**Tracked explosive disposal robot**

**Who needs it, and why**
- Regional police bomb disposal teams, so that nobody has to walk up to a suspect object.
- A tracked, remotely driven vehicle. It inspects, grips and carries objects while the crew watches through its cameras.
- Each team looks after its own robots, in a small workshop with hand tools.

**Volume**
- 30 a year.

**Size and mass**
- Passes a 650 mm wide opening, measured over everything that sticks out.
- Stowed: at most 1,350 mm long and 1,200 mm high.
- At most 150 kg.

**Driving**
- 1 m/s on the level.
- Climbs and descends ramps and stairs of 30°, with nosings up to 350 mm apart.
- Turns on the spot on flat floors.
- Straddles a 50 mm high sill.

**Handling**
- Lifts 5 kg at full stretch, 900 mm ahead of its own front end.
- Carries 10 kg with the arm folded.
- Grips objects up to 200 mm wide.
- Works to either side without moving the tracks.

**Seeing**
- Views ahead, behind and at the grip, and one from at least 800 mm above the floor.

**Power and safety**
- 25.2 V battery supply, to suit the teams' chargers. 3 hours of mixed work.
- Battery changed without tools.
- Nothing drops or rolls away when power fails.
- One stop button on the vehicle ends all motion; the pictures stay on.

**Environment**
- Rain, mud and grit. Knocks from kerbs and steps.

**Maker**
- A special-vehicle builder with machining, welding, sheet-metal and electronics shops, and regular suppliers of castings, forgings, mouldings, printed parts, gears, rubber and surface treatment.

The designer's answer:

## What stairs and doorways ask

I size the drives for the full 150 kg.

- **30° slope:** 1,472 N × sin 30° = 736 N, plus about 127 N of rolling drag. At the belt's 125 mm radius that is 54 N m a side.
- **Lifting one end:** half the weight, 736 N.
- **Stairs:** to rest on two nosings at all times, the track needs 2 × 350 = 700 mm on the ground.

## Long on stairs, short in a turn

| Question | Chosen | Rejected | Why it loses |
|---|---|---|---|
| Track length | 400 mm between axles, plus swinging flippers at both ends: 978 mm | Fixed 978 mm track | Tracks are 406 mm apart, so length to gauge is 2.4 and it scrubs instead of turning. With flippers up it is 1.0 |
| Flippers | Two pairs | One pair | 689 mm, under the 700 needed |
| Arm and flipper reduction | Worm 20:1, then strain wave | Strain wave 120:1 alone | 0.32 N m × 120 × 0.65 = 25 N m, against 213 needed |
| Hull | Screwed plates | Welded box | Welding softens T6 aluminium and pulls the bearing seats out of line |
| Battery | On the deck, under a hood | In the hull | The sealed deck would have to come off for each change |

Each main wheel carries two belts side by side. The inner belt drives the flipper's tip wheel, so the flippers need no track motors.

## Four drives in a 180 mm hull

A flipper drive reaches 130 mm in from its wall, and a traction motor takes nearly the full width. Two of a kind can't face each other. I put the front flipper drive on the left (sides are as seen from ahead of the robot) and the rear one on the right, with a traction motor opposite each. Both side plates are then the same piece, turned round.

Each 500 W traction motor works through 35:1 and a 48:40 spur pair. Its half shaft runs through the hollow flipper spindle to the wheel.

## Flippers that hit the ground

The worm's 4.8° lead resists back-driving, so a blow would end in the strain wave set. A slip clutch stands between: 12 springs × 1,140 N × 0.35 × 52 mm × 2 faces = 498 N m. That is above the drive's 459 N m peak and below the set's 890 N m momentary limit. A proximity switch finds the angle again after a slip.

Only one plate of each pair is driven; a cross bar takes the torque to the other.

## What each axis needs and has

Arm masses are estimates: upper arm 7.4 kg, forearm 8.6, wrist 7.9, gripper 2.7.

| Axis | Needs | Rated |
|---|---|---|
| Track, each | 54 N m | 59 |
| Flipper pair | 736 N × 0.29 m = 213 N m | 280 |
| Turret, on a 30° slope | 262 × sin 30° = 131 N m | 135 |
| Shoulder, 5 kg at 1.46 m | about 262 N m | 280 |
| Elbow | about 139 N m | 280 |
| Wrist pitch, 10 kg | about 79 N m | 100 |
| Wrist roll, 10 kg held 50 mm off centre | 5 N m | 10 |
| Each jaw, 10 kg at friction 0.5 | 98 N | 160 when nearly shut |

Flippers, shoulder and elbow share one reducer set. Turret and wrist use its faster 50:1 version. Each pitch joint is a barrel on two 6910 bearings between cheeks; a crossed roller ring carries the turret.

The upper arm is a 60 × 60 × 4 tube. At its cable window, 208 N m over 10.8 cm³ gives 19 MPa. Tripled for the window's corners that is 58, under the alloy's fatigue strength of about 95.

## A grip that stays parallel

A lead screw moves a bronze crosshead, which swings two pairs of cranks; further links keep the fingers parallel. The jaws open to 247 mm. The palm's milled window guides the crosshead, so a one-sided grip doesn't bend the screw.

## Pieces, materials and processes

At 30 a year I avoid dedicated tools.

| Pieces | Material | Process | What it asks of the shape |
|---|---|---|---|
| Hull plates, deck, flipper plates, cheeks | Aluminium 6061-T6 | Laser-cut, then bored and drilled | Flat; fits only where bored |
| Belly pan, battery hood | Aluminium 5052-H32 | Laser-cut, bent | Bend radii |
| Wheels, hubs, housings, barrels | 6061-T6 | Turned | Round, built up on spigots |
| Trunnions, drive dogs | 7075-T6 | Turned | Short torque paths |
| Arm tubes, mast | 6061-T6 | Sawn extrusion | Plugged ends |
| Spindles, shafts, cross bars | 42CrMo4 | Turned, milled | Hexagons, keys or pins for torque |
| Final-drive gears | 42CrMo4 | Hobbed, teeth hardened | Open access for the hob |
| Rollers, road wheels | Acetal | Turned | Bearing seats at both ends |
| Roller pins, tie bars | Stainless 303 | Turned | Plain diameters |
| Motor covers, gear cases, camera housings | PA12 | Sintered powder | Even walls, no draft |

Motors, reducers, worm sets, bearings, belts, battery, cameras, radio and connectors are bought.

## Power and leads

The pack drops onto two sockets. A 150 A fuse and a contactor feed the motors. The stop button opens the contactor's coil circuit, and every brake closes once the motor rail is dead. Video and radio are fed from ahead of the contactor. The mast camera's servos have a 12 V rail of their own, fed from behind it; on the video's side they would stay live after a stop.

A coiled lead crosses turret and shoulder; further loops cross elbow and wrist. The grip motor's lead has five turns that take up the roll. Down 30° at full speed, at most 736 N × 1.12 m/s = 824 W comes back; the braking resistor takes 900 W.

## Assembly and service

1. Fit spindles and drives to each side plate, then join the sides with end plates and belly pan.
2. Lower the turret on with the top plate.
3. Add flippers, then wheels and belts from outside.
4. Plug in the leads and close the deck.
5. Add arm, mast and battery.

The outer wheel discs pass over the rim screws, so the rims stay on when a main track is changed. A flipper belt lies behind the main track and takes longer.

## Against the brief

| Target | Verdict |
|---|---|
| 650 mm opening | Met: 484 mm over the roller screws, about 575 with the lead's loop on the right |
| 1,350 long, 1,200 high | Met: 1,202 and 1,045 mm |
| 150 kg | To be weighed: specified at 120 kg; my sum of the pieces is nearer 137 |
| 1 m/s | Not shown: 1.12 m/s takes 3,600 rpm, and the motor is specified at 3,000, which gives 0.93. Its maker must confirm the speed at light load and low battery, or the gear ratio must change |
| 30° stairs and ramps | Two nosings always lie under it: 978 mm against 700. For one always to lie downhill of a centre of mass midway along, that may be at most (489 − 350) ÷ tan 30° = 241 mm up. Its height is to be worked out; if greater, the arm must lean uphill. Grip, and the tracks' 9% torque margin, to be tested |
| Turn on the spot | Flippers up, so with the arm drawn in; to be tested |
| 50 mm sill | To be tested: 55 mm under the belly's screws, but the flipper plates and track frames reach down to about 35 mm, and the belts beside them must lift them over |
| 5 kg, 900 mm ahead | Reach met at 1,031 mm; the shoulder's 7% margin to be tested |
| 10 kg folded | Within ratings; to be tested |
| 200 mm grip | Met: 247 mm |
| Work to either side | Met on the level: 90° each way, once the shoulder is raised, with the reach limited as below; on a 30° slope the turret's 3% margin is to be tested |
| Views, one from 800 mm | Met: four cameras, the mast's at 893 mm |
| 25.2 V, 3 hours | Voltage met. 706 Wh allows 235 W on average; to be tested |
| Battery without tools | Met with two thumb screws; the pack is screwed into its hood, so each spare pack is supplied with a hood and handle of its own |
| Holds without power | Worms and brakes, to be tested; the mast camera's servos have neither, but the zoom camera's 45 g × 24 mm ahead of the tilt axis all but balance the servo's 76 g × 12 mm behind it. Whether gear friction holds the rest, and the pan on a slope, is to be tested |
| Stop button | Pictures met, end of motion not shown on slopes: tracks, flippers, arm, gripper and the mast camera's pan and tilt are all fed from behind the contactor, the cameras and radio from ahead of it. Downhill, though, the tracks' own 824 W can keep the motor rail alive and the brakes open. The button needs a second contact that cuts the brakes' supply; the model has none yet. After a stop the mast camera holds its aim only as it does without power, which is to be tested |
| Rain, mud, knocks | Gaskets and lip seals fitted; to be tested |
| Upkeep with hand tools | Screws and nuts need only keys, spanners and screwdrivers; changing the pressed bearings by hand is to be tried |

Trade-offs:

- **Tipping ahead:** with flippers up and the arm stretched forward, the moment of arm and load is about 26 kg m. The rest of the robot, at the specified 120 kg, holds against 19 at most, so it would tip. The controller therefore unfolds the arm only when both flipper pairs lie flat, and keeps them down until it is folded again. With flippers up it allows no reach at all: folded, each link's centre of mass lies between the axles, and so does the grip, 33 mm ahead of the rear one, so neither arm nor load can tip the robot on the level.
- **Tipping sideways:** at full stretch it is about 20 against 21. The controller therefore keeps the tool within 1,150 mm of the hull's middle.
- **Jammed flipper:** kerbs do knock one side alone, and a jam on the undriven side can put the clutch's full torque on the cross bar. On a 22 mm bar with 17 mm hexagons, 498 N m would mean about 610 MPa round the threads in its ends; 42CrMo4, quenched and tempered, yields at about 430 in shear. The bar is therefore 28 mm thick, with 22 mm hexagons. These hold about 820 N m, which the clutch reaches only at a friction of 0.58 instead of 0.35. It costs 0.9 kg.
- **Fuse:** all drives at peak draw 150 A, which leaves the 150 A fuse no margin. Its time curve, warm under the deck, must be checked against the longest peak before release; if it falls short, the controller must cap the current.
- **Long descents:** the resistor takes its full load for 10 s, about 11 m of slope. With a full battery, longer ones must be slower. After 5 s of braking into the resistor the controller slows the descent to 0.27 m/s within 2 s, and allows more downhill only when the resistor has rested for a minute. The resistor's lasting 200 W ÷ 736 N allows that speed, if the front plate cools it well enough; to be tested.
- **Leads:** the loop on the right can snag. This stays open: it needs a guard or a sprung holder, and neither is drawn so far.

design.py (build123d, millimetres) builds the pieces and their assembly, and ends with product, the parts list, where each made piece names the folder of its shop programs. Its other words: bodies: what moves as one, the first standing still; joins: how the copies of a body hold; joints: a tree, each at 0 in the pose drawn; loops: pins that close a linkage; couples: gears, screws, belts and cables; cables: drawn only; order: each copy with the way it comes from, and how far; show: about six seconds of the product at work; carries: the load of its use; yearly: how many are made in a year; spec: the ratings, loads, sizes and flows of such a product; drives: what moves each axis; tools: tool points with their payload. Part 1 of 6:

FILE: design.py
"""Tracked explosive disposal robot: two main tracks, two flipper pairs, a five-axis arm with a gripper, and a mast camera."""
import math
from collections import defaultdict

from build123d import *


# ---- General
PLAY = 0.04  # a pilot is this much under its bore
LEAD_IN, END_PLAY = 0.5, 0.15  # the latter where a lid shuts in a pair of bearings
SLIDE = 0.02  # the play between a bearing's ring and a journal or seat on which it slides
EDGE_BREAK = 0.3  # on the cut edges of large plates
PITCH = {2.5: 0.45, 3: 0.5, 4: 0.7, 5: 0.8, 6: 1, 8: 1.25, 10: 1.5}
GLAND_PITCH = 1.5
CLEAR = {2.5: 2.9, 3: 3.4, 4: 4.5, 5: 5.5, 6: 6.6, 8: 9, 10: 11}
BEARINGS = {"688": (8, 16, 5), "6901": (12, 24, 6), "6002": (15, 32, 9), "6004": (20, 42, 12),
            "6803": (17, 26, 5), "6804": (20, 32, 7), "6807": (35, 47, 7), "6908": (40, 62, 12), "6910": (50, 72, 12)}  # ISO 15: bore, outside, width
TAPER_W, TAPER_CUP = 15, 12  # ISO 355 32910, 50 x 72
LIP_SEALS = {"Spindle seal": (70, 80, 7), "Half shaft seal": (22, 32, 7), "Roll seal": (55, 63, 5)}  # DIN 3760: shaft, seat, width; their lips face the weather
PIN_HOLE = {6: 6.1, 8: 8.1}  # drilled H12, for ISO 8752 spring pins, which close up and so take the holes' scatter


def polar(radius, angle):
    return radius * math.cos(math.radians(angle)), radius * math.sin(math.radians(angle))


def ring(radius, count, start=0):
    return [polar(radius, start + 360 * k / count) for k in range(count)]


def grid(xs, ys):
    return [(x, y) for x in xs for y in ys]


def shifted(points, by):
    return [(x + by[0], y + by[1]) for x, y in points]


# ---- Hull; heights are above the floor
HULL_HALF, HULL_END, WALL = 100, 300, 10
HULL_IN = HULL_HALF - WALL
HULL_FLOOR, HULL_NOSE, HULL_TOP = 63, 96, 248
NOSE_ANGLE, BELLY_T, BELLY_BEND, BELLY_HALF = 30, 5, 10, HULL_HALF + 3
NOSE_START = HULL_END - (HULL_NOSE - HULL_FLOOR) / math.tan(math.radians(NOSE_ANGLE))
NOSE_SEAL_D, NOSE_SEAL_ROOM = 4, 3.2  # a rubber cord in the wedge between each end plate and the belly pan, squeezed 20%
EDGE_X = HULL_HALF - WALL / 2  # screws into the side plates' edges
END_SCREWS, END_LAP = (114, 150, 234), 104  # the end plates lap the side plates from this height up
BELLY_SCREWS = (-215, -135, -55, 55, 135, 215)
TOP_SCREWS = (-268, -125, 268)
ROOF = HULL_TOP + WALL
COAMING_H, COAMING_WALL, COAMING_Y = 20, 14, (-85, 225)
SEAL_D, SEAL_INSET, SEAL_R, SEAL_GROOVE = 2, 11, 10, (2.5, 1.55)  # an O-ring in each face of the coaming, squeezed 22%
DECK_SCREWS = (-60, 70, 214)
DECK_Z, DECK_T, DECK_HALF, DECK_Y = ROOF + COAMING_H, 8, 153, (-108, 205)
DECK_TOP = DECK_Z + DECK_T
CAMERA_Z, CAMERA_D, BEZEL_SCREWS = 141, 30, ring(21, 3, 90)
PLAQUE, PLAQUE_Z, PLAQUE_T = (72, 58), 209, 1.5
PLAQUE_SCREWS = grid((-31, 31), (-24, 24))
PANEL = {"Stop button": (27, 186), "Tether socket": (68, 150), "Charge socket": (68, 73), "Main switch": (68, -8)}  # on the deck, out of the flippers' sweep
PANEL_D, PANEL_HOLE, PANEL_L = 22, 22.5, 36  # IEC 60947-5-1 22 mm devices
HOOD_X, HOOD_Y, HOOD_H, HOOD_T, HOOD_LIP = (-150, -12), (-35, 195), 83.5, 2, 18
HOOD_MID = (sum(HOOD_X) / 2, sum(HOOD_Y) / 2)
HOOD_W, HOOD_L = HOOD_X[1] - HOOD_X[0], HOOD_Y[1] - HOOD_Y[0]
HOOD_SCREWS = grid((0,), (-HOOD_L / 2 - 11, HOOD_L / 2 + 11))  # thumb screws
HANDLE_SCREWS, HANDLE_H = grid((-20,), (-50, 50)), 32  # they hold the pack in its hood; both come off as one
BATTERY, BATTERY_PAD = (132, 224, 80), (110, 130, 5)  # the pack squeezes the foam 30%
BATTERY_Z = HOOD_H - BATTERY[2]
CONTACTOR, CONTACTOR_AT, STUD_PITCH = (44, 40, 50), (8, 128), 24  # under the deck
STUD_SEAT, STUD_L, FUSE_PITCH, FUSE_ANGLE, FUSE_T = CONTACTOR[2] + 6, 16, 50.8, 148, 1.6  # M8 studs and terminals, seated so far under the deck; a MEGA fuse is bolted across two
STUDS = {"in": (CONTACTOR_AT[0], CONTACTOR_AT[1] + STUD_PITCH / 2), "out": (CONTACTOR_AT[0], CONTACTOR_AT[1] - STUD_PITCH / 2), "pack -": (-68, 167)}
STUDS["pack +"] = tuple(a + b for a, b in zip(STUDS["in"], polar(FUSE_PITCH, FUSE_ANGLE)))
POLES, SOCKET_L, SOCKET_H = (STUDS["pack +"], STUDS["pack -"]), DECK_T + STUD_SEAT, 16  # the pack drops onto a socket for each pole
POLE_PIN = (8, 12)  # sunk in the pack's case; the sockets' spring contacts grip them
CABLE_LUGS, LUG_T, LUG_L = {16: 7, 6: 5, 2.5: 3.5}, 1.5, 26  # by the lead's section: its diameter
GLAND_X, TRUNK_Y, SHOULDER_LEAD_Y, MAST_LEAD_Y, AERIAL_Y = 73, 40, -55, 105, 200
BOARD, BOARD_AT, BOARD_T, SPACER_H = (110, 90), (-15, -24), 1.6, 8
BOARD_SCREWS = grid((-50, 50), (-40, 40))
POWER_BOARD, POWER_AT, POWER_SCREWS = (130, 80), (-18, 65), grid((-60, 0, 60), (-35, 35))
TRUNK_HEADER = (33, 10)  # on the power board; a Mega-Fit header has two pegs
TRUNK_PEGS = shifted(grid((-13.72, 13.72), (-3,)), TRUNK_HEADER)
RADIO, RADIO_AT = (56, 60, 30), (-25, 258)  # under the top plate
RESISTOR, RESISTOR_Z, RESISTOR_SCREWS = (116, 60, 17), 216, grid((-64, 64), (18,))  # inside the front plate, which cools it
CLIPS, CLIP_REACH, CLIP_W, SHORT_TAP = ((150, 73), (-110, 75)), 11, 10, 6.5  # on a side plate's inside: where leads are held; the depth of an M4 thread there
EAR_PITCH = 34
EARS, SOCKET_DEPTH = grid((-EAR_PITCH, EAR_PITCH), (0,)), 3
TRACK_DRIVE, TRACK_DRIVE_SCREWS = (60, 90, 30), grid((-22, 22), (-37, 37))  # on the belly pan, which cools it
THIN_GASKET, THIN_GAP = 0.5, 0.4  # under the track drive and the drive cameras: it seals their holes in the hull, squeezed 20%

# ---- Running gear; distances across are from the middle of the hull
HALF_BASE, AXLE_Z, FLIPPER = 200, 135, 290  # the rear flippers are like the front ones
WHEEL_R, TIP_R, WHEEL_TEETH, TIP_TEETH = 123, 100, 27, 22
BAND, PAD_H, PAD_L, PAD_PITCH, CORD = 5, 7, 43, 56, 2  # belt thickness, its pads, depth of the cords
GROOVE_R, LUG_R, LUG_OUT, LUG_W = 6.5, 5.5, 1.5, 25  # the lugs leave a lane on each side for the road wheels
RIM_W, DISC_T, BELT_W, GUIDE = 46, 5, 45, 4
FLIPPER_DROP = math.degrees(math.asin((WHEEL_R - TIP_R) / FLIPPER))
PLATE_X, PLATE_T = 108, 8
DISC_X = 124
RIM_X = DISC_X + DISC_T
RING_X = RIM_X + RIM_W
MAIN_X = RING_X + DISC_T
OUTER_X = MAIN_X + RIM_W
WHEEL_X = OUTER_X + DISC_T
RIM_TURN = 3 * 360 / WHEEL_TEETH  # the inner rim is turned by three teeth, so that its tapped holes meet the screws
RIM_SCREWS, RIM_TAPS, HUB_SCREWS = ring(112, 6), ring(112, 6, -RIM_TURN), ring(40, 6)
RIM_BORE, TIP_BORE, RIM_SPIGOT, RIM_WALL = 212, 168, 4, 3  # each rim sits on a turned spigot; the wall round its lightening holes
WEB_X = 143  # the inner disc is dished so far, over the flipper's clutch
TIP_SCREWS, TIP_HUB_SCREWS, TIP_CLAMPS = ring(89.5, 6), ring(31, 3), ring(89.5, 6, 30)  # clamping holes
ROLLER_R, ROLLER_FLANGE, ROLLER_W = 21, 31, 53
ROLLER_BEARING, ROLLER_SEAT, ROLLER_SUNK, ROLLER_RING = BEARINGS["6804"], 31.92, 1, 23  # two in each roller and road wheel, so far under its faces; what bears on the inner rings
ROLLER_AT, MAIN_ROLLER, ECCENTRIC = (162, 71), 102, 4  # on the flipper; above the axles; the flipper's pin turns to tension its belt
TIE_AT = (ROLLER_AT[0] - ECCENTRIC, ROLLER_AT[1])
ROAD_R, ROAD_LANE, ROAD_WAIST, MAIN_ROAD, FLIPPER_ROAD = 40, 9, 44, 48, 152  # road wheels on the ground runs: from the hull's middle, and from the axle
ROAD_Y = ROAD_R - WHEEL_R
MAIN_ROADS = grid((-MAIN_ROAD, MAIN_ROAD), (ROAD_Y,))
ROAD_AT = polar(math.hypot(FLIPPER_ROAD, ROAD_Y), math.degrees(math.atan2(ROAD_Y, FLIPPER_ROAD)) + FLIPPER_DROP)
FRAME_X, FRAME_POSTS, FRAME_PILOT = PLATE_X + MAIN_X - RIM_X, ((-36, 55), (36, 55), (0, -50)), 16  # the frame of a main track's rollers
T_SLOT, T_NUT, T_NECK, TAKE_UP, JACK_L = 12, 18, 7, 10, 30  # DIN 508; the main roller slides so far each way, which is 6 mm of belt
FRAME_TOP = MAIN_ROLLER + T_NUT / 2 + TAKE_UP + 14
HOUSING_D, HOUSING_PILOT, HOUSING_SCREWS = 116, 88, ring(50, 6, 30)
SPINDLE_IN, SPINDLE_OUT, SPINDLE_SCREWS = 62, 214, ring(29, 12)
RING_NUT, RING_NUT_PITCH, TAB_T, TAB_W, TAB_DEPTH = (50, 68, 8), 1.5, 1.2, 8, 2.5  # DIN 70852 and DIN 70952; the nut clamps both cones on a matched spacer, which sets 2 kN of preload
WHEEL_PILOT, TIP_PILOT, SPINDLE_PILOT, AXLE_PILOT, TRACTION_PILOT = 66, 48, 45, 30, 50
WALL_BEARINGS, WHEEL_BEARINGS = (71.5, 88.5), (WEB_X, 196)
BAR_D, BAR_HEX, COLLAR_T, COLLAR_SPIGOT = 28, 22, 14, 3  # the cross bar drives the idle flipper through the hexagons on its ends, which hold 820 N m: more than the clutch lets through
COLLAR_SCREWS = ring(24.5, 6, 30)
GEAR_M, GEAR_TEETH, PINION_TEETH, GEAR_X, GEAR_W = 2.5, 48, 40, 44, 16
HEX, HEX_PLAY, HEX_BORE, PINION_L = 19, 0.08, 18.5, 32  # across the flats of the half shaft's ends; the pinion with its hub
TRACTION_ANGLE = 187.5  # from the axle to the traction motor
TRACTION_AT = polar(GEAR_M * (GEAR_TEETH + PINION_TEETH) / 2, TRACTION_ANGLE)
MOTOR_PLATE_X, MOTOR_PLATE_T, TRACTION_SCREWS = 33, 10, ring(34, 4, 45)
POSTS, POST_D, POST_SEAT = ((0, 63), (-56, 30), (-54, -33)), 18, 2.5  # round the traction motor; their bored seats set the gears' centres
FLIPPER_MOTOR_ANGLE = 167
GEAR_CASE_WALL, GEAR_CASE_ROOM, GEAR_CASE_SCREWS = 2, 1.5, ((-50, 72), (-185, -16), (66, 28))  # round each final drive; its screws from the axle

# ---- Slip clutch of a flipper pair
# Twelve spring packs of 1140 N press two linings (friction 0.35, at a radius of 52) on a disc. It slips at 500 N m: over the drive's peak of 459, under the reducer's limit of 890
LINING, CLUTCH_T, PRESSURE_RING = (92, 116, 2), 4, (84, 144, 8)  # bore, outside, thickness
CLUTCH_SCREWS, SPRING_PACK, SPRING_FREE = ring(64, 12, 15), (7.2, 14, 5.2), 5.7  # DIN 2093 A 14, three pairs in series: bore, outside and fitted height; free height
PLATE_R, PLATE_BUSH, IDLE_HUB_D, IDLE_SCREWS = 73, 75, 102, ring(44, 6, 30)  # the idle plate is screwed fast to a hub
SPINDLE_FACE = PLATE_X + PLATE_T + LINING[2]
HOME_AT, HOME_GAP, HOME_L = (40, 92), 3, 45  # from the axle: a proximity switch sees the plate's edge go by, which finds the angle again after a slip

# ---- Strain wave set, size 32; heights from the input face of the circular spline
SPLINE_D, SPLINE_W, CUP_D, CUP_L, CUP_PILOT = 110, 20, 82, 46, 25
SPLINE_R, UNDER_CASE = 50, 3  # the first three screws lie under the worm case, and hold the spline alone
SPLINE_SCREWS, CUP_SCREWS = ring(SPLINE_R, 8, 22.5), ring(18, 6)
CUP_PINS, CUP_PIN_IN = [polar(19, a) for a in (30, 150, 210, 330)], 8  # spring pins of 6, which share the output torque with the screws
WAVE_SEAT, WAVE_Z = 10, (-22, -2)
INPUT_PLATE_T, STRONG, QUICK = 8, 120, 50  # the ratio of flippers, shoulder and elbow, and that of turret and wrist

# ---- Worm drive; the wheel turns about z and the motor lies along x
CASE_R, CASE_T, CASE_BACK, CASE_TOP, LID_T = 42, 40, -34, 50, 3
WORM_M, WORM_TEETH, WORM_Y, WORM_D, WORM_HALF, WORM_HELIX = 1.5, 20, 24, 18, 12, 4.8
WORM_LEAD = round(math.pi * WORM_M / math.cos(math.radians(WORM_HELIX)), 3)
WORM_PLAY, WHEEL_PLAY, WORM_SET, WHEEL_W, WHEEL_PIN = 0.25, 0.1, 28, 12, 9.8
CASE_BORE, CASE_PILOT = 38, 20
CASE_SCREWS = [polar(33, a) for a in (0, 180, 240, 300)]
SERVO_D, SERVO_L, SERVO_PILOT, SERVO_SCREWS = 40, 130, 30, ring(23, 4, 45)  # the 40 mm servo flange: PCD 46, pilot 30, shaft 8
SERVO_SOCKET = (SERVO_L - 15, SERVO_D / 2 - 2.5)  # in its side: from the flange, and from the axis
COVER_WALL, COVER_ROOM, COVER_SCREWS = 4, 1, grid((8, 27), (9, 31))
COVER_END = CASE_R + SERVO_L + 2 * COVER_ROOM + COVER_WALL
END_CAP_SCREWS, SADDLES, SADDLE_GAP = grid((COVER_END - 18, COVER_END - 64), (6, 34)), (70, 10), 15  # the cap's two saddles steady the cover on the motor

# ---- Turret and arm; angles of links are above the rear horizon
TURRET_Y, TURRET_D, TURRET_TOP, TURRET_YAW, TURRET_MOTOR_ANGLE = -172, 146, 305, 2, 121
TURRET_PILOT, TURRET_SCREWS = 118, ring(66, 6)
SLEW_Z, SLEW_W, SLEW_D, SLEW_BORE, SLEW_SEAT = 294, 15, 120, 55, 80  # crossed roller ring RU85
SLEW_OUTER, SLEW_INNER = ring(52.5, 8), ring(32.5, 8, 22.5)
TURRET_SPLINE_Z = 252
TABLE_D, TABLE_Z, TABLE_T, TABLE_BLOCK = 156, 306, 10, 16
TABLE_SKIRT = SLEW_D + 4
SHOULDER_Z, UPPER_ARM, FOREARM = 404, 450, 450  # the links' full lengths
UPPER_ANGLE, FORE_ANGLE, WRIST_ANGLE = 29, 180, 45
SHOULDER_MOTOR, ELBOW_MOTOR, WRIST_MOTOR = 165, 195, 180  # the shoulder's is tilted up to clear a raised flipper
BARREL_D, BARREL_HALF, BARREL_BORE, BARREL_FLAT, CAP_T = 140, 46, 111, 63, 9
CAP_FLANGE, CAP_REBATE, BARREL_SEAM = 4, 114, (-31, -33)  # the screws' heads stand in a rebate round each cap
CAP_SCREWS, FOOT_SCREWS = ring(62.5, 18, 10)[1:-1], grid((-37.5, 37.5), (-20, 20))
CHEEK_X, CHEEK_T, CHEEK_R, CHEEK_PILOT, TRUNNION_L, NECK_T = 56, 12, 50, 20, 26, 18
BARREL_SPLINE = CUP_L - CHEEK_X + TRUNNION_L
NECK_SCREWS = ring(18, 3, 15)
FORK, WRIST_FORK, FORK_T = 135, 110, 20
FORK_SCREWS, FORK_PINS, TABLE_SCREWS, TABLE_PINS = (-10, 10), (-23, 23), (-22, 0, 22), (-40, 40)  # across a cheek's foot
PIN_IN = 12  # a cheek goes on over its pilot alone; its spring pins are driven so far into trunnion and foot afterwards
TUBE, TUBE_WALL, TUBE_R, FOOT_T, PLUG_L, PLUG_SCREW = 60, 4, 6, 10, 40, 22
PLUG_SCREWS = (-16, 16)
TUBE_GLAND, TRUNK_X = 62, -7  # from the ends of the arm tubes; inside, the trunk runs off the middle, which gives it room to bend
SPLITTER, SPLITTER_AT, SPLITTER_FLANGE = (20, 44, 40), 152, 2  # through a window under the upper arm
SPLITTER_PLUG, SPLITTER_WINDOW = 18, 100  # the window passes it with its plugs on
UPPER_TUBE = UPPER_ARM - 2 * (BARREL_FLAT + FOOT_T)
FORE_TUBE = FOREARM - FORK - FORK_T - BARREL_FLAT - FOOT_T

# ---- Wrist; distances along it are from the wrist axis
WRIST_W, HEAD_AT, WRIST_PLUG, HEAD_T, GEARBOX_T = 80, 330, 25, 14, 23
WRIST_R = 1  # a square-cornered tube, so that the boxes seat all round
WRIST_START = WRIST_FORK + FORK_T
WRIST_TUBE = HEAD_AT - WRIST_START
WRIST_SCREWS, WRIST_SCREW = ((-26, -1), (-26, 1), (26, 1)), 13  # across, and which face
HEAD_W, HEAD_Y = 88, (-77, 44)
HEAD_SCREWS = grid((-36,), (-69, 36)) + [(36, 36), (-8, -69)]
ROLL_M, ROLL_TEETH, ROLL_PINION, ROLL_GEAR_Z, ROLL_ANGLE = 1.5, 48, 26, (22, 30), -70
ROLL_AT = polar(ROLL_M * (ROLL_TEETH + ROLL_PINION) / 2, ROLL_ANGLE)
SHROUD, SHROUD_WALL, SHROUD_R, SHROUD_SEAT = 42, 1.5, 3, 2
GLAND_PLATE, GLAND_PLATE_Y = (80, 36, 4), -56  # over the hole that passes the roll motor's plug
GLAND_PLATE_SCREWS = grid((-35, 35), (GLAND_PLATE_Y - 12, GLAND_PLATE_Y + 12))
GEARMOTOR_D, GEARMOTOR_L, GEARMOTOR_PILOT, GEARMOTOR_SCREWS = 38, 98, 20, ring(14, 4, 45)
ROLL_NOSE, ROLL_TAIL, CUP_FLOOR, CUP_SCREW = 39, -39, -48, -33  # from the back of the head
HAND_SCREWS, PALM_SCREWS = [polar(21.5, a) for a in (60, 120, 240, 300)], ((-20, 0), (20, 0))
HAND_FLANGE_T = 8
BOX_AT, BOX_L, PLUG_BOX_L, BOX_LID_T, BOX_SCREWS = (165, 262), 54, 104, 5, ((0, -20), (0, 20))
GASKET_T, GASKET_GAP = 2, 1.6  # at both ends of each box, squeezed 20%
WRIST_FUSES, WRIST_FUSES_AT, WRIST_FUSE_SCREWS = (40, 24, 14), 45, ((-13, -6), (13, 6))
RIVET_NUT, RIVET_NUT_L, DRIVER_SPACER = 7, 11, 6
DRIVER, DRIVER_NOTCH, DRIVER_SCREWS, PLUG_HOLES = (50, 50), 7, ((-21, 0), (21, 0)), ((-12, 0), (18, 0))  # boards, notched for the lid's screws
WRIST_CAMERA, WRIST_CAMERA_AT, WRIST_CAMERA_SCREWS = (50, 44, 48), (-14, -102), ((-19, 0), (19, 0))
CAMERA_SOCKET_AT, ELBOW_H, ELBOW_L = 28, 12, 18  # behind the camera's face; the lead leaves its angled plug so high, and so far back

# ---- Gripper; x across the jaws, y along them from the foot of the palm
PALM_T, LINK_T, LINK_W, LINK_L, LINK_GAP, PIN_D = 15, 4, 16, 100, 0.4, 6
BUSH_D = 8
INNER_PIVOT, LINK_OFFSET = (44, 50), (26, -22)
CRANK_R, CRANK_ANGLE = 27, 213
CRANK_PIN = polar(CRANK_R, CRANK_ANGLE)
WINDOW, WINDOW_Y, WINDOW_R, NUT_H, NUT_R, NUT_PLAY = 31, (17, 83), 3.5, 24, 2.5, 0.08  # the window's milled sides guide the crosshead
BRIDGE, TIP_BUSH = 12, (8, 10)  # ahead of the window; its bush carries the lead screw's end
JAW_IN, JAW_START, JAW_L, JAW_W, JAW_VEE = 16, 14, 52, 36, 15  # each jaw is a wide vee that cradles a pipe
JAW_MID, JAW_PAD = (JAW_START + JAW_L) / 2, (16, JAW_W, 3)
JAW_ROOT = (JAW_L - JAW_MID) * math.tan(math.radians(JAW_VEE)) - JAW_IN
GRIP_RANGE = (-5.1, 34.4)  # of the nut: shut, and 247 open
LINK_OUT = PALM_T / 2 + LINK_GAP + LINK_T

# ---- Mast and its camera
MAST_AT, MAST, MAST_WALL, MAST_R, MAST_L, MAST_PLUG = (124, 170), 40, 4, 5, 458, 30
MAST_FOOT, MAST_FOOT_T, MAST_FOOT_SCREWS, MAST_HEAD_T = (54, 68), 8, grid((-19, 19), (-27, 27)), 6
MAST_GLANDS = (150, 330)
PTZ_W, PTZ_D, PTZ_H, PTZ_WALL, PTZ_BASE_T, PTZ_TILT, EAR_IN, EAR_R = 96, 94, 76, 3, 12, 123, 31, 30
PAN_BORE, PAN_FLOOR, PAN_CAP = BEARINGS["6807"][1] + SLIDE, 4, 54  # of the pan bearing's seat, H7; the mast head's flange under it
PTZ_SCREWS, PTZ_LEAD = grid((-35, 35), (-34, 34)), (0, 37)
SHELL_R, SHELL_HALF, SHELL_FACE, SHELL_SCREWS = 44, 28, 38, [polar(37, a) for a in (60, 130, 230, 300)]
HORN_D, HORN_H, HORN_SCREWS, PAN_SCREWS = 20.5, 6, ring(8, 4, 45), grid((-15, -31), (-11, 11))
LENS_SCREWS, LENS_D = ((-15.5, 0), (15.5, 0)), 20
PANE, PANE_BOSS = (23, 2), (26, 5)  # the window before the lens, and its boss: diameter and height
SHELL_GASKET_T, SHELL_GASKET_GAP = 1, 0.8  # under the shell's cover, squeezed 20%
HEAD_BLOCK, HEAD_BLOCK_AT, HEAD_BLOCK_SCREWS = (26, 12, 12), (0, -28), grid((-17, 17), (0,))  # the terminals at which the mast's lead parts for servos and camera

# ---- Turned outlines: (diameter, z) or (diameter, z, chamfer), up the outside and down the bore
C = LEAD_IN
SEAT_6910, SEAT_6908, SEAT_6807, SEAT_6004, SEAT_6002, SEAT_6803, SEAT_6901, SEAT_688 = 71.98, 61.98, 46.98, 41.98, 31.99, 25.99, 23.99, 15.99  # N7, for ISO 15 bearings
LAND_D, NOSE_SEAT, NOSE_W = LIP_SEALS["Spindle seal"]
SEAL_X, SHOULDER_X = WALL_BEARINGS[1] + TAPER_CUP, WALL_BEARINGS[1] + TAPER_W
WALL_SEATS = [(NOSE_SEAT, SEAL_X + NOSE_W, C), (NOSE_SEAT, SEAL_X), (SEAT_6910, SEAL_X, C), (SEAT_6910, WALL_BEARINGS[1]), (64, WALL_BEARINGS[1]),
              (64, WALL_BEARINGS[0] + TAPER_W), (SEAT_6910, WALL_BEARINGS[0] + TAPER_W), (SEAT_6910, WALL_BEARINGS[0], C)]
WALL_SPIGOT = [(HOUSING_D, HULL_IN, C), (HOUSING_PILOT - PLAY, HULL_IN), (HOUSING_PILOT - PLAY, SEAL_X + NOSE_W, C)]
FLIPPER_SPLINE = SPINDLE_IN - CUP_L
HUB_HOUSING = [(HOUSING_PILOT, WALL_BEARINGS[0], C), (HOUSING_PILOT, HULL_IN - 12), (HOUSING_D, HULL_IN - 12, C), *WALL_SPIGOT, *WALL_SEATS]
FLIPPER_HOUSING = [(HOUSING_D, FLIPPER_SPLINE + 3, C), *WALL_SPIGOT, *WALL_SEATS, (86, WALL_BEARINGS[0]),
                   (86, FLIPPER_SPLINE + SPLINE_W, C), (SPLINE_D, FLIPPER_SPLINE + SPLINE_W), (SPLINE_D, FLIPPER_SPLINE + 3, C)]
SPINDLE_THREAD = (SPINDLE_IN, WALL_BEARINGS[0] + 1.5)
_, END_SEAT, END_W = LIP_SEALS["Half shaft seal"]
WHEEL_JOURNAL, WHEEL_CLIP = 40 - SLIDE, WHEEL_BEARINGS[1] + 12
SPINDLE = [(50 - SLIDE, SPINDLE_IN, 1), (50 - SLIDE, WALL_BEARINGS[1] - 3), (50, WALL_BEARINGS[1] - 1),  # the inner cone slides, so that the nut can set it
           (50, SHOULDER_X), (LAND_D - PLAY, SHOULDER_X, 1), (LAND_D - PLAY, SPINDLE_FACE, C), (SPINDLE_PILOT - PLAY, SPINDLE_FACE),
           (SPINDLE_PILOT - PLAY, WEB_X, C), (WHEEL_JOURNAL, WEB_X),
           (WHEEL_JOURNAL, WHEEL_CLIP), (37.5, WHEEL_CLIP), (37.5, WHEEL_CLIP + 2), (WHEEL_JOURNAL, WHEEL_CLIP + 2), (WHEEL_JOURNAL, SPINDLE_OUT, C),  # DIN 471 groove
           (END_SEAT, SPINDLE_OUT, C), (END_SEAT, SPINDLE_OUT - END_W), (24, SPINDLE_OUT - END_W), (24, SPINDLE_IN + 16), (CUP_PILOT, SPINDLE_IN + 16),
           (CUP_PILOT, SPINDLE_IN, C)]
IDLE_HUB = [(IDLE_HUB_D, PLATE_X + PLATE_T, C), (IDLE_HUB_D, SPINDLE_FACE + CLUTCH_T, C), (SPINDLE_PILOT, SPINDLE_FACE + CLUTCH_T, C), (SPINDLE_PILOT, SPINDLE_FACE, C),
            (LAND_D + 1, SPINDLE_FACE), (LAND_D + 1, PLATE_X + PLATE_T)]
HUB_D, HUB_WAIST, HUB_FLANGE, HUB_X = 92, 72, 18, WEB_X + DISC_T
WHEEL_HUB = [(WHEEL_PILOT - PLAY, WEB_X, C), (WHEEL_PILOT - PLAY, HUB_X), (HUB_D, HUB_X, C), (HUB_D, HUB_X + HUB_FLANGE), (HUB_WAIST, HUB_X + HUB_FLANGE),
             (HUB_WAIST, OUTER_X - HUB_FLANGE), (HUB_D, OUTER_X - HUB_FLANGE), (HUB_D, OUTER_X, C), (WHEEL_PILOT - PLAY, OUTER_X), (WHEEL_PILOT - PLAY, WHEEL_X, C),
             (SEAT_6908, WHEEL_X, C), (SEAT_6908, WHEEL_BEARINGS[1]), (56, WHEEL_BEARINGS[1]), (56, WEB_X + 12), (SEAT_6908, WEB_X + 12), (SEAT_6908, WEB_X, C)]
SPACER_L = WHEEL_BEARINGS[1] - WEB_X - 12
WHEEL_SPACER = [(46, 0), (46, SPACER_L / 2 - 3), (55, SPACER_L / 2 - 3, C), (55, SPACER_L / 2 + 3, C), (46, SPACER_L / 2 + 3), (46, SPACER_L),  # its collar keeps it in line in the hub
                (40.2, SPACER_L, 1), (40.2, 0, 1)]
DOG_X, HUB_CAP_D = (SPINDLE_OUT + 1, WHEEL_X - 1), 96
DRIVE_DOG = [(SEAT_6908 - PLAY, DOG_X[0], C), (SEAT_6908 - PLAY, WHEEL_X), (HUB_CAP_D, WHEEL_X, C), (HUB_CAP_D, WHEEL_X + DISC_T, 1), (28, WHEEL_X + DISC_T, C),
             (28, DOG_X[1]), (HEX_BORE, DOG_X[1], C), (HEX_BORE, DOG_X[0], C)]
SHAFT_X = (GEAR_X + 0.3, DOG_X[1] - 0.3)
HALF_SHAFT = [(0, SHAFT_X[0]), (22 - PLAY, SHAFT_X[0], 2), (22 - PLAY, SHAFT_X[1], 2), (0, SHAFT_X[1])]
HEX_ENDS = ((SHAFT_X[0], GEAR_X + GEAR_W), (DOG_X[0], SHAFT_X[1]))


def sleeve(outside, bore, length):
    return [(outside, 0, C), (outside, length, C), (bore, length, C), (bore, 0, C)]


WHEEL_RIM, TIP_RIM = sleeve(2 * WHEEL_R, RIM_BORE, RIM_W), sleeve(2 * TIP_R, TIP_BORE, RIM_W)
FLANGE_D, RIM_PILOT, SPIGOT_BORE = 2 * (WHEEL_R + GUIDE), RIM_BORE - 2 * PLAY, RIM_BORE - 6
INNER_DISC = [(FLANGE_D, DISC_X, C), (FLANGE_D, RIM_X, C), (RIM_PILOT, RIM_X), (RIM_PILOT, HUB_X, 1), (WHEEL_PILOT, HUB_X, C), (WHEEL_PILOT, WEB_X),
              (SPIGOT_BORE, WEB_X), (SPIGOT_BORE, DISC_X, C)]
MIDDLE_RING = [(RIM_PILOT, -RIM_SPIGOT, C), (RIM_PILOT, 0), (FLANGE_D, 0, C), (FLANGE_D, DISC_T, C), (RIM_PILOT, DISC_T), (RIM_PILOT, DISC_T + RIM_SPIGOT, C),
               (SPIGOT_BORE, DISC_T + RIM_SPIGOT), (SPIGOT_BORE, -RIM_SPIGOT)]
AXLE_GEAR, PINION_D = sleeve(GEAR_M * (GEAR_TEETH + 2), HEX_BORE, GEAR_W), GEAR_M * (PINION_TEETH + 2)
PINION = [(PINION_D, 0, C), (PINION_D, GEAR_W, C), (34, GEAR_W), (34, PINION_L, C), (20, PINION_L, C), (20, 0, C)]
POST_L = HULL_IN - MOTOR_PLATE_X - MOTOR_PLATE_T + 2 * POST_SEAT
POST = [(0, 0), (POST_D - PLAY, 0, C), (POST_D - PLAY, POST_L, C), (0, POST_L)]
FRAME_POST = [(28, HULL_HALF, C), (28, FRAME_X, C), (FRAME_PILOT + 0.04, FRAME_X), (FRAME_PILOT + 0.04, FRAME_X + PLATE_T, C),
              (CLEAR[8], FRAME_X + PLATE_T), (CLEAR[8], HULL_HALF)]
DISH_D, DISH_X = 166, DISC_X - 4  # the raised middle of a tip wheel's inner side
TIP_DISH = [(DISH_D, DISH_X, 1), (DISH_D, DISC_X), (2 * (TIP_R + GUIDE), DISC_X, C), (2 * (TIP_R + GUIDE), RIM_X, C), (TIP_BORE - 2 * PLAY, RIM_X),
            (TIP_BORE - 2 * PLAY, RIM_X + RIM_SPIGOT, C), (DISH_D - 6, RIM_X + RIM_SPIGOT, C), (DISH_D - 6, DISC_X), (TIP_PILOT, DISC_X, C), (TIP_PILOT, DISH_X, C)]
TIP_HUB = [(TIP_PILOT - PLAY, DISH_X, C), (TIP_PILOT - PLAY, DISC_X), (74, DISC_X, C), (74, RING_X, C), (TIP_PILOT - PLAY, RING_X), (TIP_PILOT - PLAY, MAIN_X, C),
           (SEAT_6004, MAIN_X, C), (SEAT_6004, MAIN_X - 12), (36, MAIN_X - 12), (36, DISC_X + 12), (SEAT_6004, DISC_X + 12), (SEAT_6004, DISH_X, C)]
AXLE_X = PLATE_X + COLLAR_SPIGOT + 0.5
TIP_AXLE = [(AXLE_PILOT - PLAY, AXLE_X, C), (AXLE_PILOT - PLAY, PLATE_X + PLATE_T), (40, PLATE_X + PLATE_T, C), (40, DISC_X - 2, C), (26, DISC_X - 2),
            (26, DISC_X - END_PLAY), (20 - SLIDE, DISC_X - END_PLAY), (20 - SLIDE, MAIN_X, C), (CLEAR[10], MAIN_X), (CLEAR[10], AXLE_X)]
AXLE_CAP_T = 8
AXLE_CAP = [(26, 0), (26, 1), (44, 1), (44, 4), (30, AXLE_CAP_T), (22.6, AXLE_CAP_T), (CLEAR[10], AXLE_CAP_T - 5.8), (CLEAR[10], 0)]  # ISO 10642 M10
COLLAR_L = COLLAR_T + COLLAR_SPIGOT
BAR_COLLAR = [(36, 0), (60, COLLAR_T - 6), (60, COLLAR_T, C), (AXLE_PILOT - PLAY, COLLAR_T), (AXLE_PILOT - PLAY, COLLAR_L, C), (BAR_HEX - 0.5, COLLAR_L), (BAR_HEX - 0.5, 0, C)]
BAR_SHOULDER, BAR_HALF = PLATE_X - COLLAR_T, PLATE_X + COLLAR_SPIGOT - 0.5  # the axle's screw draws the shoulder on the collar, steel on steel
CROSS_BAR = [(0, -BAR_HALF), (BAR_D, -BAR_HALF, 2.5), (BAR_D, BAR_HALF, 2.5), (0, BAR_HALF)]
BAR_ENDS = ((-BAR_HALF, -BAR_SHOULDER), (BAR_SHOULDER, BAR_HALF))
TIE_BAR = [(0, -PLATE_X), (14, -PLATE_X, C), (14, PLATE_X, C), (0, PLATE_X)]
ROLLER_LIP = (ROLLER_W - RIM_W) / 2 - 0.5


def roller_seats(width):
    depth = ROLLER_BEARING[2] + ROLLER_SUNK
    return [(ROLLER_SEAT, width, C), (ROLLER_SEAT, width - depth), (29, width - depth), (29, depth), (ROLLER_SEAT, depth), (ROLLER_SEAT, 0, C)]


ROLLER = [(2 * ROLLER_FLANGE, 0, C), (2 * ROLLER_FLANGE, ROLLER_LIP), (2 * ROLLER_R, ROLLER_LIP), (2 * ROLLER_R, ROLLER_W - ROLLER_LIP),
          (2 * ROLLER_FLANGE, ROLLER_W - ROLLER_LIP), (2 * ROLLER_FLANGE, ROLLER_W, C), *roller_seats(ROLLER_W)]
ROAD_WHEEL = [(2 * ROAD_R, 0, C), (2 * ROAD_R, ROAD_LANE), (ROAD_WAIST, ROAD_LANE), (ROAD_WAIST, BELT_W - ROAD_LANE), (2 * ROAD_R, BELT_W - ROAD_LANE),
              (2 * ROAD_R, BELT_W, C), *roller_seats(BELT_W)]
ROLLER_PLAY = 0.2  # endwise, under the washer


def roller_pin(foot, belt, width, hole=0):
    """From the face that it stands on to past the roller of the belt that starts at belt."""
    start, journal = belt + (RIM_W - width) / 2, ROLLER_BEARING[0] - SLIDE
    return [(hole, foot), (28, foot, C), (28, start, C), (ROLLER_RING, start), (ROLLER_RING, start + ROLLER_SUNK), (journal, start + ROLLER_SUNK),
            (journal, start + width + ROLLER_PLAY, 0.3), (hole, start + width + ROLLER_PLAY)]


FLIPPER_PIN, MAIN_PIN = roller_pin(PLATE_X + PLATE_T, RIM_X, ROLLER_W), roller_pin(FRAME_X + PLATE_T, MAIN_X, ROLLER_W, 10.5)
ROAD_PIN = roller_pin(PLATE_X + PLATE_T, RIM_X, BELT_W, 10.5)
BEZEL = [(52, 0), (52, 6, 2), (CAMERA_D, 6, 2), (CAMERA_D, 0)]
SNUG = PLAY / 2  # of the pilots that centre an input shaft
CASE_SPIGOT = [(CASE_PILOT - SNUG, 0), (CASE_PILOT - SNUG, 2, 0.3), (14, 2)]
INPUT_PLATE = [(HOUSING_D, -INPUT_PLATE_T - 2.5, C), (HOUSING_D, 0, C), *CASE_SPIGOT, (14, -INPUT_PLATE_T), (SPLINE_D, -INPUT_PLATE_T),
               (SPLINE_D, -INPUT_PLATE_T - 2.5, C)]
NECK = [(CHEEK_PILOT - SNUG, -NECK_T - 5, C), (CHEEK_PILOT - SNUG, -NECK_T), (2 * CASE_R, -NECK_T, C), (2 * CASE_R, 0, C), *CASE_SPIGOT, (14, -NECK_T - 5)]
CASE_LID = [(CASE_BORE - PLAY, -6, C), (CASE_BORE - PLAY, 0), (2 * CASE_R, 0), (2 * CASE_R, LID_T, 1), (0, LID_T), (0, 1), (20, 1), (20, END_PLAY),
            (SEAT_6901, END_PLAY), (SEAT_6901, -6, C)]


def input_shaft(reach):
    """reach: from the worm case to the circular spline."""
    tip, seat = WAVE_Z[0] + 0.3 - reach, WAVE_Z[1] - reach
    return [(0, tip), (WAVE_SEAT - PLAY / 2, tip, C), (WAVE_SEAT - PLAY / 2, seat), (12, seat, 0.3), (12, 9), (14 - PLAY / 2, 9), (14 - PLAY / 2, CASE_T - 6),
            (12, CASE_T - 6), (12, CASE_T, C), (0, CASE_T)]


JOINT_REACH = CHEEK_X + CHEEK_T + NECK_T - BARREL_SPLINE
WORM_ROOT, WORM_TIP, WORM_NECK, WORM_HUB = WORM_D - 2.5 * WORM_M, WORM_D + 2 * WORM_M, 14, 20
WORM_FULL = WORM_HALF - (WORM_TIP - WORM_NECK) / 2  # its thread runs out on 45 degree cones
WORM_JOURNAL, HUB_JOURNAL = (8 - SLIDE / 2, -23, -18), (17, 34.4, 39.2)  # ground g5, to slide into a 688 bearing, and pressed into a 6803; each takes the thrust one way
WORM_HUB_D = 19
WORM = [(0, WORM_JOURNAL[1]), (*WORM_JOURNAL[:2], C), WORM_JOURNAL[::2], (10.4, WORM_JOURNAL[2]), (10.4, -17), (WORM_NECK, -17), (WORM_NECK, -WORM_HALF),
        (WORM_TIP, -WORM_FULL), (WORM_TIP, WORM_FULL), (WORM_NECK, WORM_HALF),
        (WORM_NECK, WORM_HUB), (WORM_HUB_D, WORM_HUB), (WORM_HUB_D, HUB_JOURNAL[1]), HUB_JOURNAL[:2], (*HUB_JOURNAL[::2], C), (8, HUB_JOURNAL[2], C), (8, 21), (0, 21)]
WORM_WHEEL_D = round(WORM_LEAD * WORM_TEETH / math.pi + 2 * WORM_M, 1)
WORM_WHEEL = [(WORM_WHEEL_D, -WHEEL_W / 2), (WORM_WHEEL_D, WHEEL_W / 2), (24, WHEEL_W / 2), (24, 13.5, C), (14, 13.5, C), (14, -WHEEL_W / 2, C)]
TURRET_BASE = [(TURRET_PILOT - 0.2, ROOF - 3, 0.3), (TURRET_PILOT - 0.2, ROOF), (TURRET_D, ROOF, C), (TURRET_D, TURRET_TOP, 1), (SLEW_D, TURRET_TOP, C), (SLEW_D, SLEW_Z),
               (90, SLEW_Z), (90, TURRET_SPLINE_Z + SPLINE_W), (SPLINE_D, TURRET_SPLINE_Z + SPLINE_W), (SPLINE_D, ROOF - 3, C)]
TABLE_TOP, TABLE_HUB, SLEW_TOP = TABLE_Z + TABLE_T + TABLE_BLOCK, TURRET_SPLINE_Z + CUP_L, SLEW_Z + SLEW_W
TURRET_TABLE = [(SLEW_BORE - PLAY, TABLE_HUB, C), (SLEW_BORE - PLAY, SLEW_TOP), (SLEW_SEAT, SLEW_TOP), (SLEW_SEAT, SLEW_TOP + 1), (TABLE_SKIRT, SLEW_TOP + 1),
                (TABLE_SKIRT, TABLE_Z),
                (TABLE_D, TABLE_Z, C), (TABLE_D, TABLE_TOP), (0, TABLE_TOP), (0, TABLE_HUB + 3), (CUP_PILOT, TABLE_HUB + 3), (CUP_PILOT, TABLE_HUB, C)]
BARREL = [(BARREL_D, -BARREL_HALF, C), (BARREL_D, BARREL_SEAM[1]), (BARREL_D - 1, BARREL_SEAM[1]), (BARREL_D - 1, BARREL_SEAM[0]), (BARREL_D, BARREL_SEAM[0]),
          (BARREL_D, BARREL_HALF, C), (BARREL_BORE, BARREL_HALF, C), (BARREL_BORE, BARREL_SPLINE), (SPLINE_D, BARREL_SPLINE - 1), (SPLINE_D, BARREL_SPLINE - SPLINE_W),
          (88, BARREL_SPLINE - SPLINE_W), (88, -18), (BARREL_BORE, -18), (BARREL_BORE, -BARREL_HALF, C)]
BARREL_CAP = [(82, -14, C), (82, -3), (BARREL_BORE - PLAY, -3, C), (BARREL_BORE - PLAY, 0), (BARREL_D, 0, C), (BARREL_D, CAP_FLANGE, C), (CAP_REBATE, CAP_FLANGE),
              (CAP_REBATE, CAP_T, C), (SEAT_6910, CAP_T, C), (SEAT_6910, -11), (64, -11), (64, -14)]
TRUNNION = [(50, -TRUNNION_L, C), (50, -9), (56, -9), (56, -8), (68, -8, C), (68, 0, C), (CHEEK_PILOT - SNUG, 0), (CHEEK_PILOT - SNUG, 5, C),
            (14, 5), (14, 3 - TRUNNION_L), (CUP_PILOT, 3 - TRUNNION_L), (CUP_PILOT, -TRUNNION_L, C)]
ROLL_GEAR_D = ROLL_M * (ROLL_TEETH + 2)
ROLL_LAND, ROLL_SEAT, ROLL_SEAL_W = LIP_SEALS["Roll seal"]
ROLL_SPINDLE = [(35, ROLL_TAIL, C), (35, HEAD_T), (39, HEAD_T), (39, HEAD_T + 1), (50, HEAD_T + 1), (50, ROLL_GEAR_Z[0]), (ROLL_GEAR_D, ROLL_GEAR_Z[0]),
                (ROLL_GEAR_D, ROLL_GEAR_Z[1]),
                (ROLL_LAND - PLAY, ROLL_GEAR_Z[1]), (ROLL_LAND - PLAY, ROLL_NOSE, C), (SEAT_6002, ROLL_NOSE, C), (SEAT_6002, 18 - END_PLAY), (26, 18 - END_PLAY), (26, 16),
                (18, 16), (18, ROLL_TAIL)]
ROLL_PINION_BLANK = [(20, HEAD_T + 0.5, C), (20, ROLL_GEAR_Z[0]), (ROLL_M * (ROLL_PINION + 2), ROLL_GEAR_Z[0]), (ROLL_M * (ROLL_PINION + 2), ROLL_GEAR_Z[1]),
                     (10, ROLL_GEAR_Z[1], C), (10, HEAD_T + 0.5, C)]
MOTOR_CUP = [(45, CUP_FLOOR, C), (45, -WRIST_PLUG - 1.5), (39, -WRIST_PLUG - 1.5), (39, -WRIST_PLUG), (35, -WRIST_PLUG, 0.3), (35, CUP_FLOOR + 5),
             (20, CUP_FLOOR + 5), (20, CUP_FLOOR, C)]
PALM_AT = ROLL_NOSE + HAND_FLANGE_T
SCREW_THREAD, SCREW_END = (PALM_AT + 10, PALM_AT + WINDOW_Y[1] - 1), PALM_AT + WINDOW_Y[1] + BRIDGE - 0.5
LEAD_SCREW = [(15, CUP_FLOOR + 6, C), (15, 27), (20, 27), (20, 30), (15, 30), (15, ROLL_NOSE + 0.5, C), (10, ROLL_NOSE + 0.5), (10, SCREW_THREAD[1] - 1),
              (TIP_BUSH[0] - PLAY, SCREW_THREAD[1]), (TIP_BUSH[0] - PLAY, SCREW_END, C), (0, SCREW_END),
              (0, CUP_FLOOR + 29), (8, CUP_FLOOR + 29), (8, CUP_FLOOR + 6, C)]
HAND_FLANGE = [(60, ROLL_NOSE - 1.5, C), (60, PALM_AT, 1), (16, PALM_AT), (16, ROLL_NOSE + 1), (24, ROLL_NOSE + 1), (24, ROLL_NOSE), (ROLL_LAND, ROLL_NOSE),
               (ROLL_LAND, ROLL_NOSE - 1.5, C)]
LINK_PIN = [(0, -LINK_OUT - 2), (10, -LINK_OUT - 2, C), (10, -LINK_OUT), (PIN_D - PLAY, -LINK_OUT), (PIN_D - PLAY, LINK_OUT), (5, LINK_OUT),
            (5, LINK_OUT + 0.8),  # DIN 6799 groove
            (PIN_D - PLAY, LINK_OUT + 0.8), (PIN_D - PLAY, LINK_OUT + 2.3, 0.3), (0, LINK_OUT + 2.3)]
PAN_SEAT = MAST_HEAD_T + PTZ_BASE_T - HORN_H  # the horn's face, above the mast
MAST_HEAD = [(0, -PAN_SEAT), (35, -PAN_SEAT, C), (35, -MAST_HEAD_T), (38, -MAST_HEAD_T), (38, 1 - MAST_HEAD_T), (PAN_CAP, 1 - MAST_HEAD_T, 1), (PAN_CAP, 0, C),
             (46, 0), (46, MAST_PLUG), (22, MAST_PLUG), (22, 6 - PAN_SEAT), (0, 6 - PAN_SEAT)]
TILT_PIVOT = [(11.9, SHELL_HALF - 4, C), (11.9, PTZ_W / 2), (18, PTZ_W / 2), (18, PTZ_W / 2 + 2, C), (0, PTZ_W / 2 + 2), (0, PTZ_W / 2 - 3), (9, PTZ_W / 2 - 3),
              (9, SHELL_HALF - 4, C)]


# ---- Features that many pieces share
FLIP = Rot(180, 0, 0)
BASE = (Align.CENTER, Align.CENTER, Align.MIN)
TOP = (Align.CENTER, Align.CENTER, Align.MAX)


def frame(origin, z, x=None):
    return Location(Plane(origin, x_dir=x, z_dir=z))


def up(points, z=0):
    """Mouths of holes in a face that looks up."""
    return [Pos(x, y, z) for x, y in points]


def down(points, z=0):
    return [Pos(x, y, z) * FLIP for x, y in points]


def chamfered(outline):
    """The corners of a turned outline as (radius, z), with its chamfers cut."""
    corners, points = [Vector(p[0] / 2, p[1]) for p in outline], []
    for k, p in enumerate(outline):
        here = corners[k]
        sides = (corners[k - 1], corners[(k + 1) % len(corners)])
        points += [here + (other - here).normalized() * p[2] for other in sides] if len(p) > 2 else [here]
    return [(p.X, p.Y) for p in points]


def section(outline):
    return Face(Wire.make_polygon([(r, 0, z) for r, z in chamfered(outline)]))

def bore(mouths, d, depth, lead_in=0):
    with Locations(*mouths):
        Cylinder(d / 2, depth, align=TOP, mode=Mode.SUBTRACT)
        if lead_in:
            Cone(d / 2, d / 2 + lead_in, lead_in, align=TOP, mode=Mode.SUBTRACT)


def register(at, d, t):
    """A bore through a plate, with a lead-in on both faces."""
    bore(up([at], t) + down([at]), d, t, LEAD_IN)


def clear(mouths, m, depth):
    bore(mouths, CLEAR[m], depth)


def countersink(mouths, m, depth):
    bore(mouths, CLEAR[m], depth, (2.24 * m + 0.1 - CLEAR[m]) / 2)  # ISO 10642


def tap_drill(m, pitch=None):
    return round(m - (pitch or PITCH[m]) + 0.001, 1)


def tap(mouths, m, depth):
    """A blind thread, drilled two pitches deeper."""
    bore(mouths, m, depth)
    bore(mouths, tap_drill(m), depth + 2 * PITCH[m])


def pin_holes(mouths, d, depth):
    bore(mouths, PIN_HOLE[d], depth, LEAD_IN)


def hexagon(flats):
    with BuildSketch(mode=Mode.PRIVATE) as outline:
        RegularPolygon(flats / 2, 6, major_radius=False)
    return outline.face()


def hexagon_ends(flats, ends):
    """On a shaft, from z to z."""
    for z0, z1 in ends:
        extrude(Pos(0, 0, z0) * Face(Wire.make_circle(flats), [hexagon(flats).outer_wire()]), z1 - z0, dir=(0, 0, 1), mode=Mode.SUBTRACT)


def keyway(d, width, depth, z0, z1):
    """DIN 6885, in a hub, toward +x."""
    with Locations((0, 0, z0)):
        Box(d / 2 + depth, width, z1 - z0, align=(Align.MIN, Align.CENTER, Align.MIN), mode=Mode.SUBTRACT)


def keyseat(d, width, depth, length, z):
    """DIN 6885 form A, in a shaft, toward +x."""
    plane = Plane((d / 2 - depth, 0, z), x_dir=(0, 0, 1), z_dir=(1, 0, 0))
    extrude(plane * band([(-(length - width) / 2, 0, width / 2), ((length - width) / 2, 0, width / 2)]), depth + 1, dir=(1, 0, 0), mode=Mode.SUBTRACT)


def wrap(wheels):
    """The way anticlockwise round wheels (x, y, radius; negative where it is pressed inward): for each its start angle, sweep and the straight after it."""
    runs = []
    for (x0, y0, r0), (x1, y1, r1) in zip(wheels, wheels[1:] + wheels[:1]):
        gap = math.hypot(x1 - x0, y1 - y0)
        runs.append((math.atan2(y1 - y0, x1 - x0) - math.acos((r0 - r1) / gap), math.sqrt(gap ** 2 - (r0 - r1) ** 2)))
    sweeps = [(runs[k][0] - runs[k - 1][0]) % math.tau if w[2] > 0 else -((runs[k - 1][0] - runs[k][0]) % math.tau) for k, w in enumerate(wheels)]
    return [(w, runs[k - 1][0], sweeps[k], runs[k][1]) for k, w in enumerate(wheels)]


def stretches(wheels):
    """Arcs and straights of that way as (start, end, straight), by length along it."""
    s, out = 0, []
    for (_, _, r), _, sweep, run in wrap(wheels):
        out += [(s, s + r * sweep, False), (s + r * sweep, s + r * sweep + run, True)]
        s = out[-1][1]
    return out


def along(wheels, s, out=0):
    """The point s along that way, and out from it."""
    s %= stretches(wheels)[-1][1]
    for (x, y, r), start, sweep, run in wrap(wheels):
        if s <= r * sweep + run + 1e-9:
            a, on = start + min(s, r * sweep) / r, max(s - r * sweep, 0)
            return Vector(x + (r + out) * math.cos(a) - on * math.sin(a), y + (r + out) * math.sin(a) + on * math.cos(a))
        s -= r * sweep + run


def trace(wheels, s0, s1, out=0):
    length, edges = stretches(wheels)[-1][1], []
    for lap in (-length, 0, length):
        for a, b, straight in stretches(wheels):
            a, b = max(a + lap, s0), min(b + lap, s1)
            if b - a > 1e-6:
                p, m, q = (along(wheels, s, out) for s in (a, (a + b) / 2, b))
                edges.append(Edge.make_line(p, q) if straight else Edge.make_three_point_arc(p, m, q))
    return edges


def band(wheels):
    """The flat shape that a band round these circles encloses."""
    return Face(Wire(trace(wheels, 0, stretches(wheels)[-1][1])))


def gear_face(module, teeth, backlash, tip, helix=0):
    """Involute teeth of 20 degrees, one of them on +x."""
    slant = math.cos(math.radians(helix))
    pitch_r, pressure = module * teeth / 2 / slant, math.atan(math.tan(math.radians(20)) / slant)
    base, root = pitch_r * math.cos(pressure), pitch_r - 1.25 * module
    involute = lambda a: math.tan(a) - a
    half = lambda r: math.degrees(math.pi / 2 / teeth - backlash / 2 / pitch_r + involute(pressure) - involute(math.acos(min(base / r, 1))))
    foot, edges = max(base, root), []
    for k in range(teeth):
        at = lambda r, side, k=k: polar(r, 360 * k / teeth + side * half(r))
        for side in (-1, 1):
            edges.append(Edge.make_three_point_arc(at(foot, side), at((foot + tip) / 2, side), at(tip, side)))
            if foot > root:
                edges.append(Edge.make_line(at(root, side), at(foot, side)))
        edges += [Edge.make_three_point_arc(at(tip, -1), at(tip, 0), at(tip, 1)), Edge.make_line(at(root, 1), at(root, -1, k + 1))]
    return Face(Wire.combine(edges)[0])


def tooth_gaps(module, teeth, backlash, z, helix=0):
    """What the hob takes from the blank, as a flat ring at height z."""
    tip = module * teeth / 2 / math.cos(math.radians(helix)) + module
    return Pos(0, 0, z) * Face(Wire.make_circle(tip + 2), [gear_face(module, teeth, backlash, tip + 0.1, helix).outer_wire()])


# ---- The belts' ways, along their cords, and where their lugs fall
BACK = -(ROLLER_R + PAD_H + BAND - CORD)
MAIN_WAY = [(HALF_BASE, 0, WHEEL_R + CORD), (0, MAIN_ROLLER, BACK), (-HALF_BASE, 0, WHEEL_R + CORD)]
FLIPPER_WAY = [(0, 0, WHEEL_R + CORD), (FLIPPER, 0, TIP_R + CORD), (*ROLLER_AT, BACK)]
LUG_PITCH = math.tau * (WHEEL_R + CORD) / WHEEL_TEETH


def lugs(way):
    """Their number and their pitch."""
    length = stretches(way)[-1][1]
    count = round(length / LUG_PITCH)
    return count, length / count


def lug_angle(way, first, wheel):
    """Where the lug in the middle of a wheel's wrap points, in degrees."""
    (a, b, _), pitch = stretches(way)[2 * wheel], lugs(way)[1]
    p = along(way, first + round(((a + b) / 2 - first) / pitch) * pitch)
    return math.degrees(math.atan2(p.Y - way[wheel][1], p.X - way[wheel][0]))


MAIN_FIRST = -HALF_BASE
WHEEL_PHASE = lug_angle(MAIN_WAY, MAIN_FIRST, 0)
FLIPPER_FIRST = (math.radians(WHEEL_PHASE + FLIPPER_DROP + 360 * (WHEEL_TEETH // 2) / WHEEL_TEETH) - wrap(FLIPPER_WAY)[0][1]) % math.tau * (WHEEL_R + CORD)
TIP_PHASE = lug_angle(FLIPPER_WAY, FLIPPER_FIRST, 1)


# ---- Hull. A side plate lies with x along the hull and y above the axles; its flipper drive is at +x
SIDE_POSTS = [(-HALF_BASE - TRACTION_AT[0] - x, TRACTION_AT[1] + y) for x, y in POSTS]
END_HOLES = grid((-EDGE_X, EDGE_X), END_SCREWS)


def make_side_plate():
    floor, nose, lap, top = (z - AXLE_Z for z in (HULL_FLOOR, HULL_NOSE, END_LAP, HULL_TOP))
    half = [(NOSE_START, floor), (HULL_END, nose), (HULL_END, lap), (HULL_END - WALL, lap), (HULL_END - WALL, top)]
    with BuildPart() as plate:
        with BuildSketch() as outline:
            Polygon(*half, *[(-x, y) for x, y in half[::-1]], align=None)
            fillet(outline.vertices().group_by(Axis.Y)[0], BELLY_BEND)
        extrude(amount=WALL)
        for x in (-HALF_BASE, HALF_BASE):
            bore(down([(x, 0)]), HOUSING_PILOT, WALL, LEAD_IN)
            clear(up([(x + u, v) for u, v in HOUSING_SCREWS], WALL), 6, WALL)
        clear(up(SIDE_POSTS, WALL), 8, WALL)
        tap([frame((end * (HULL_END - WALL), z - AXLE_Z, WALL / 2), (end, 0, 0)) for end in (-1, 1) for z in END_SCREWS], 5, 13)
        bore(down(SIDE_POSTS), POST_D, POST_SEAT)
        bore(up(FRAME_POSTS, WALL), 8, WALL)
        bore(up(shifted([HOME_AT], (HALF_BASE, 0)), WALL), 12.2, WALL)
        tap(down([(-HALF_BASE - x, y) for x, y in GEAR_CASE_SCREWS] + shifted(CLIPS, (0, CLIP_REACH))), 4, SHORT_TAP)
        tap([frame((x, floor, WALL / 2), (0, -1, 0)) for x in BELLY_SCREWS], 5, 13)
        tap([frame((x, top, WALL / 2), (0, 1, 0)) for x in sorted({sign * y for y in TOP_SCREWS + DECK_SCREWS for sign in (-1, 1)})], 5, 14)
    return plate.part


def end_plate(taps, inner_taps):
    """x across the hull, y above the floor, z outward."""
    with BuildPart() as plate:
        with BuildSketch():
            for half, foot in ((HULL_IN, HULL_NOSE), (HULL_HALF, END_LAP)):
                with Locations((0, foot)):
                    Rectangle(2 * half, HULL_TOP - foot, align=(Align.CENTER, Align.MIN))
        extrude(amount=WALL)
        bore(up([(0, CAMERA_Z)], WALL), CAMERA_D + 0.5, WALL)
        clear(up([(x, CAMERA_Z + y) for x, y in BEZEL_SCREWS], WALL), 3, WALL)
        clear(up(END_HOLES, WALL), 5, WALL)
        for at in taps:
            bore(up([at], WALL), 3, WALL)
        for at in inner_taps:
            tap(down([at]), 4, SHORT_TAP)
    return plate.part
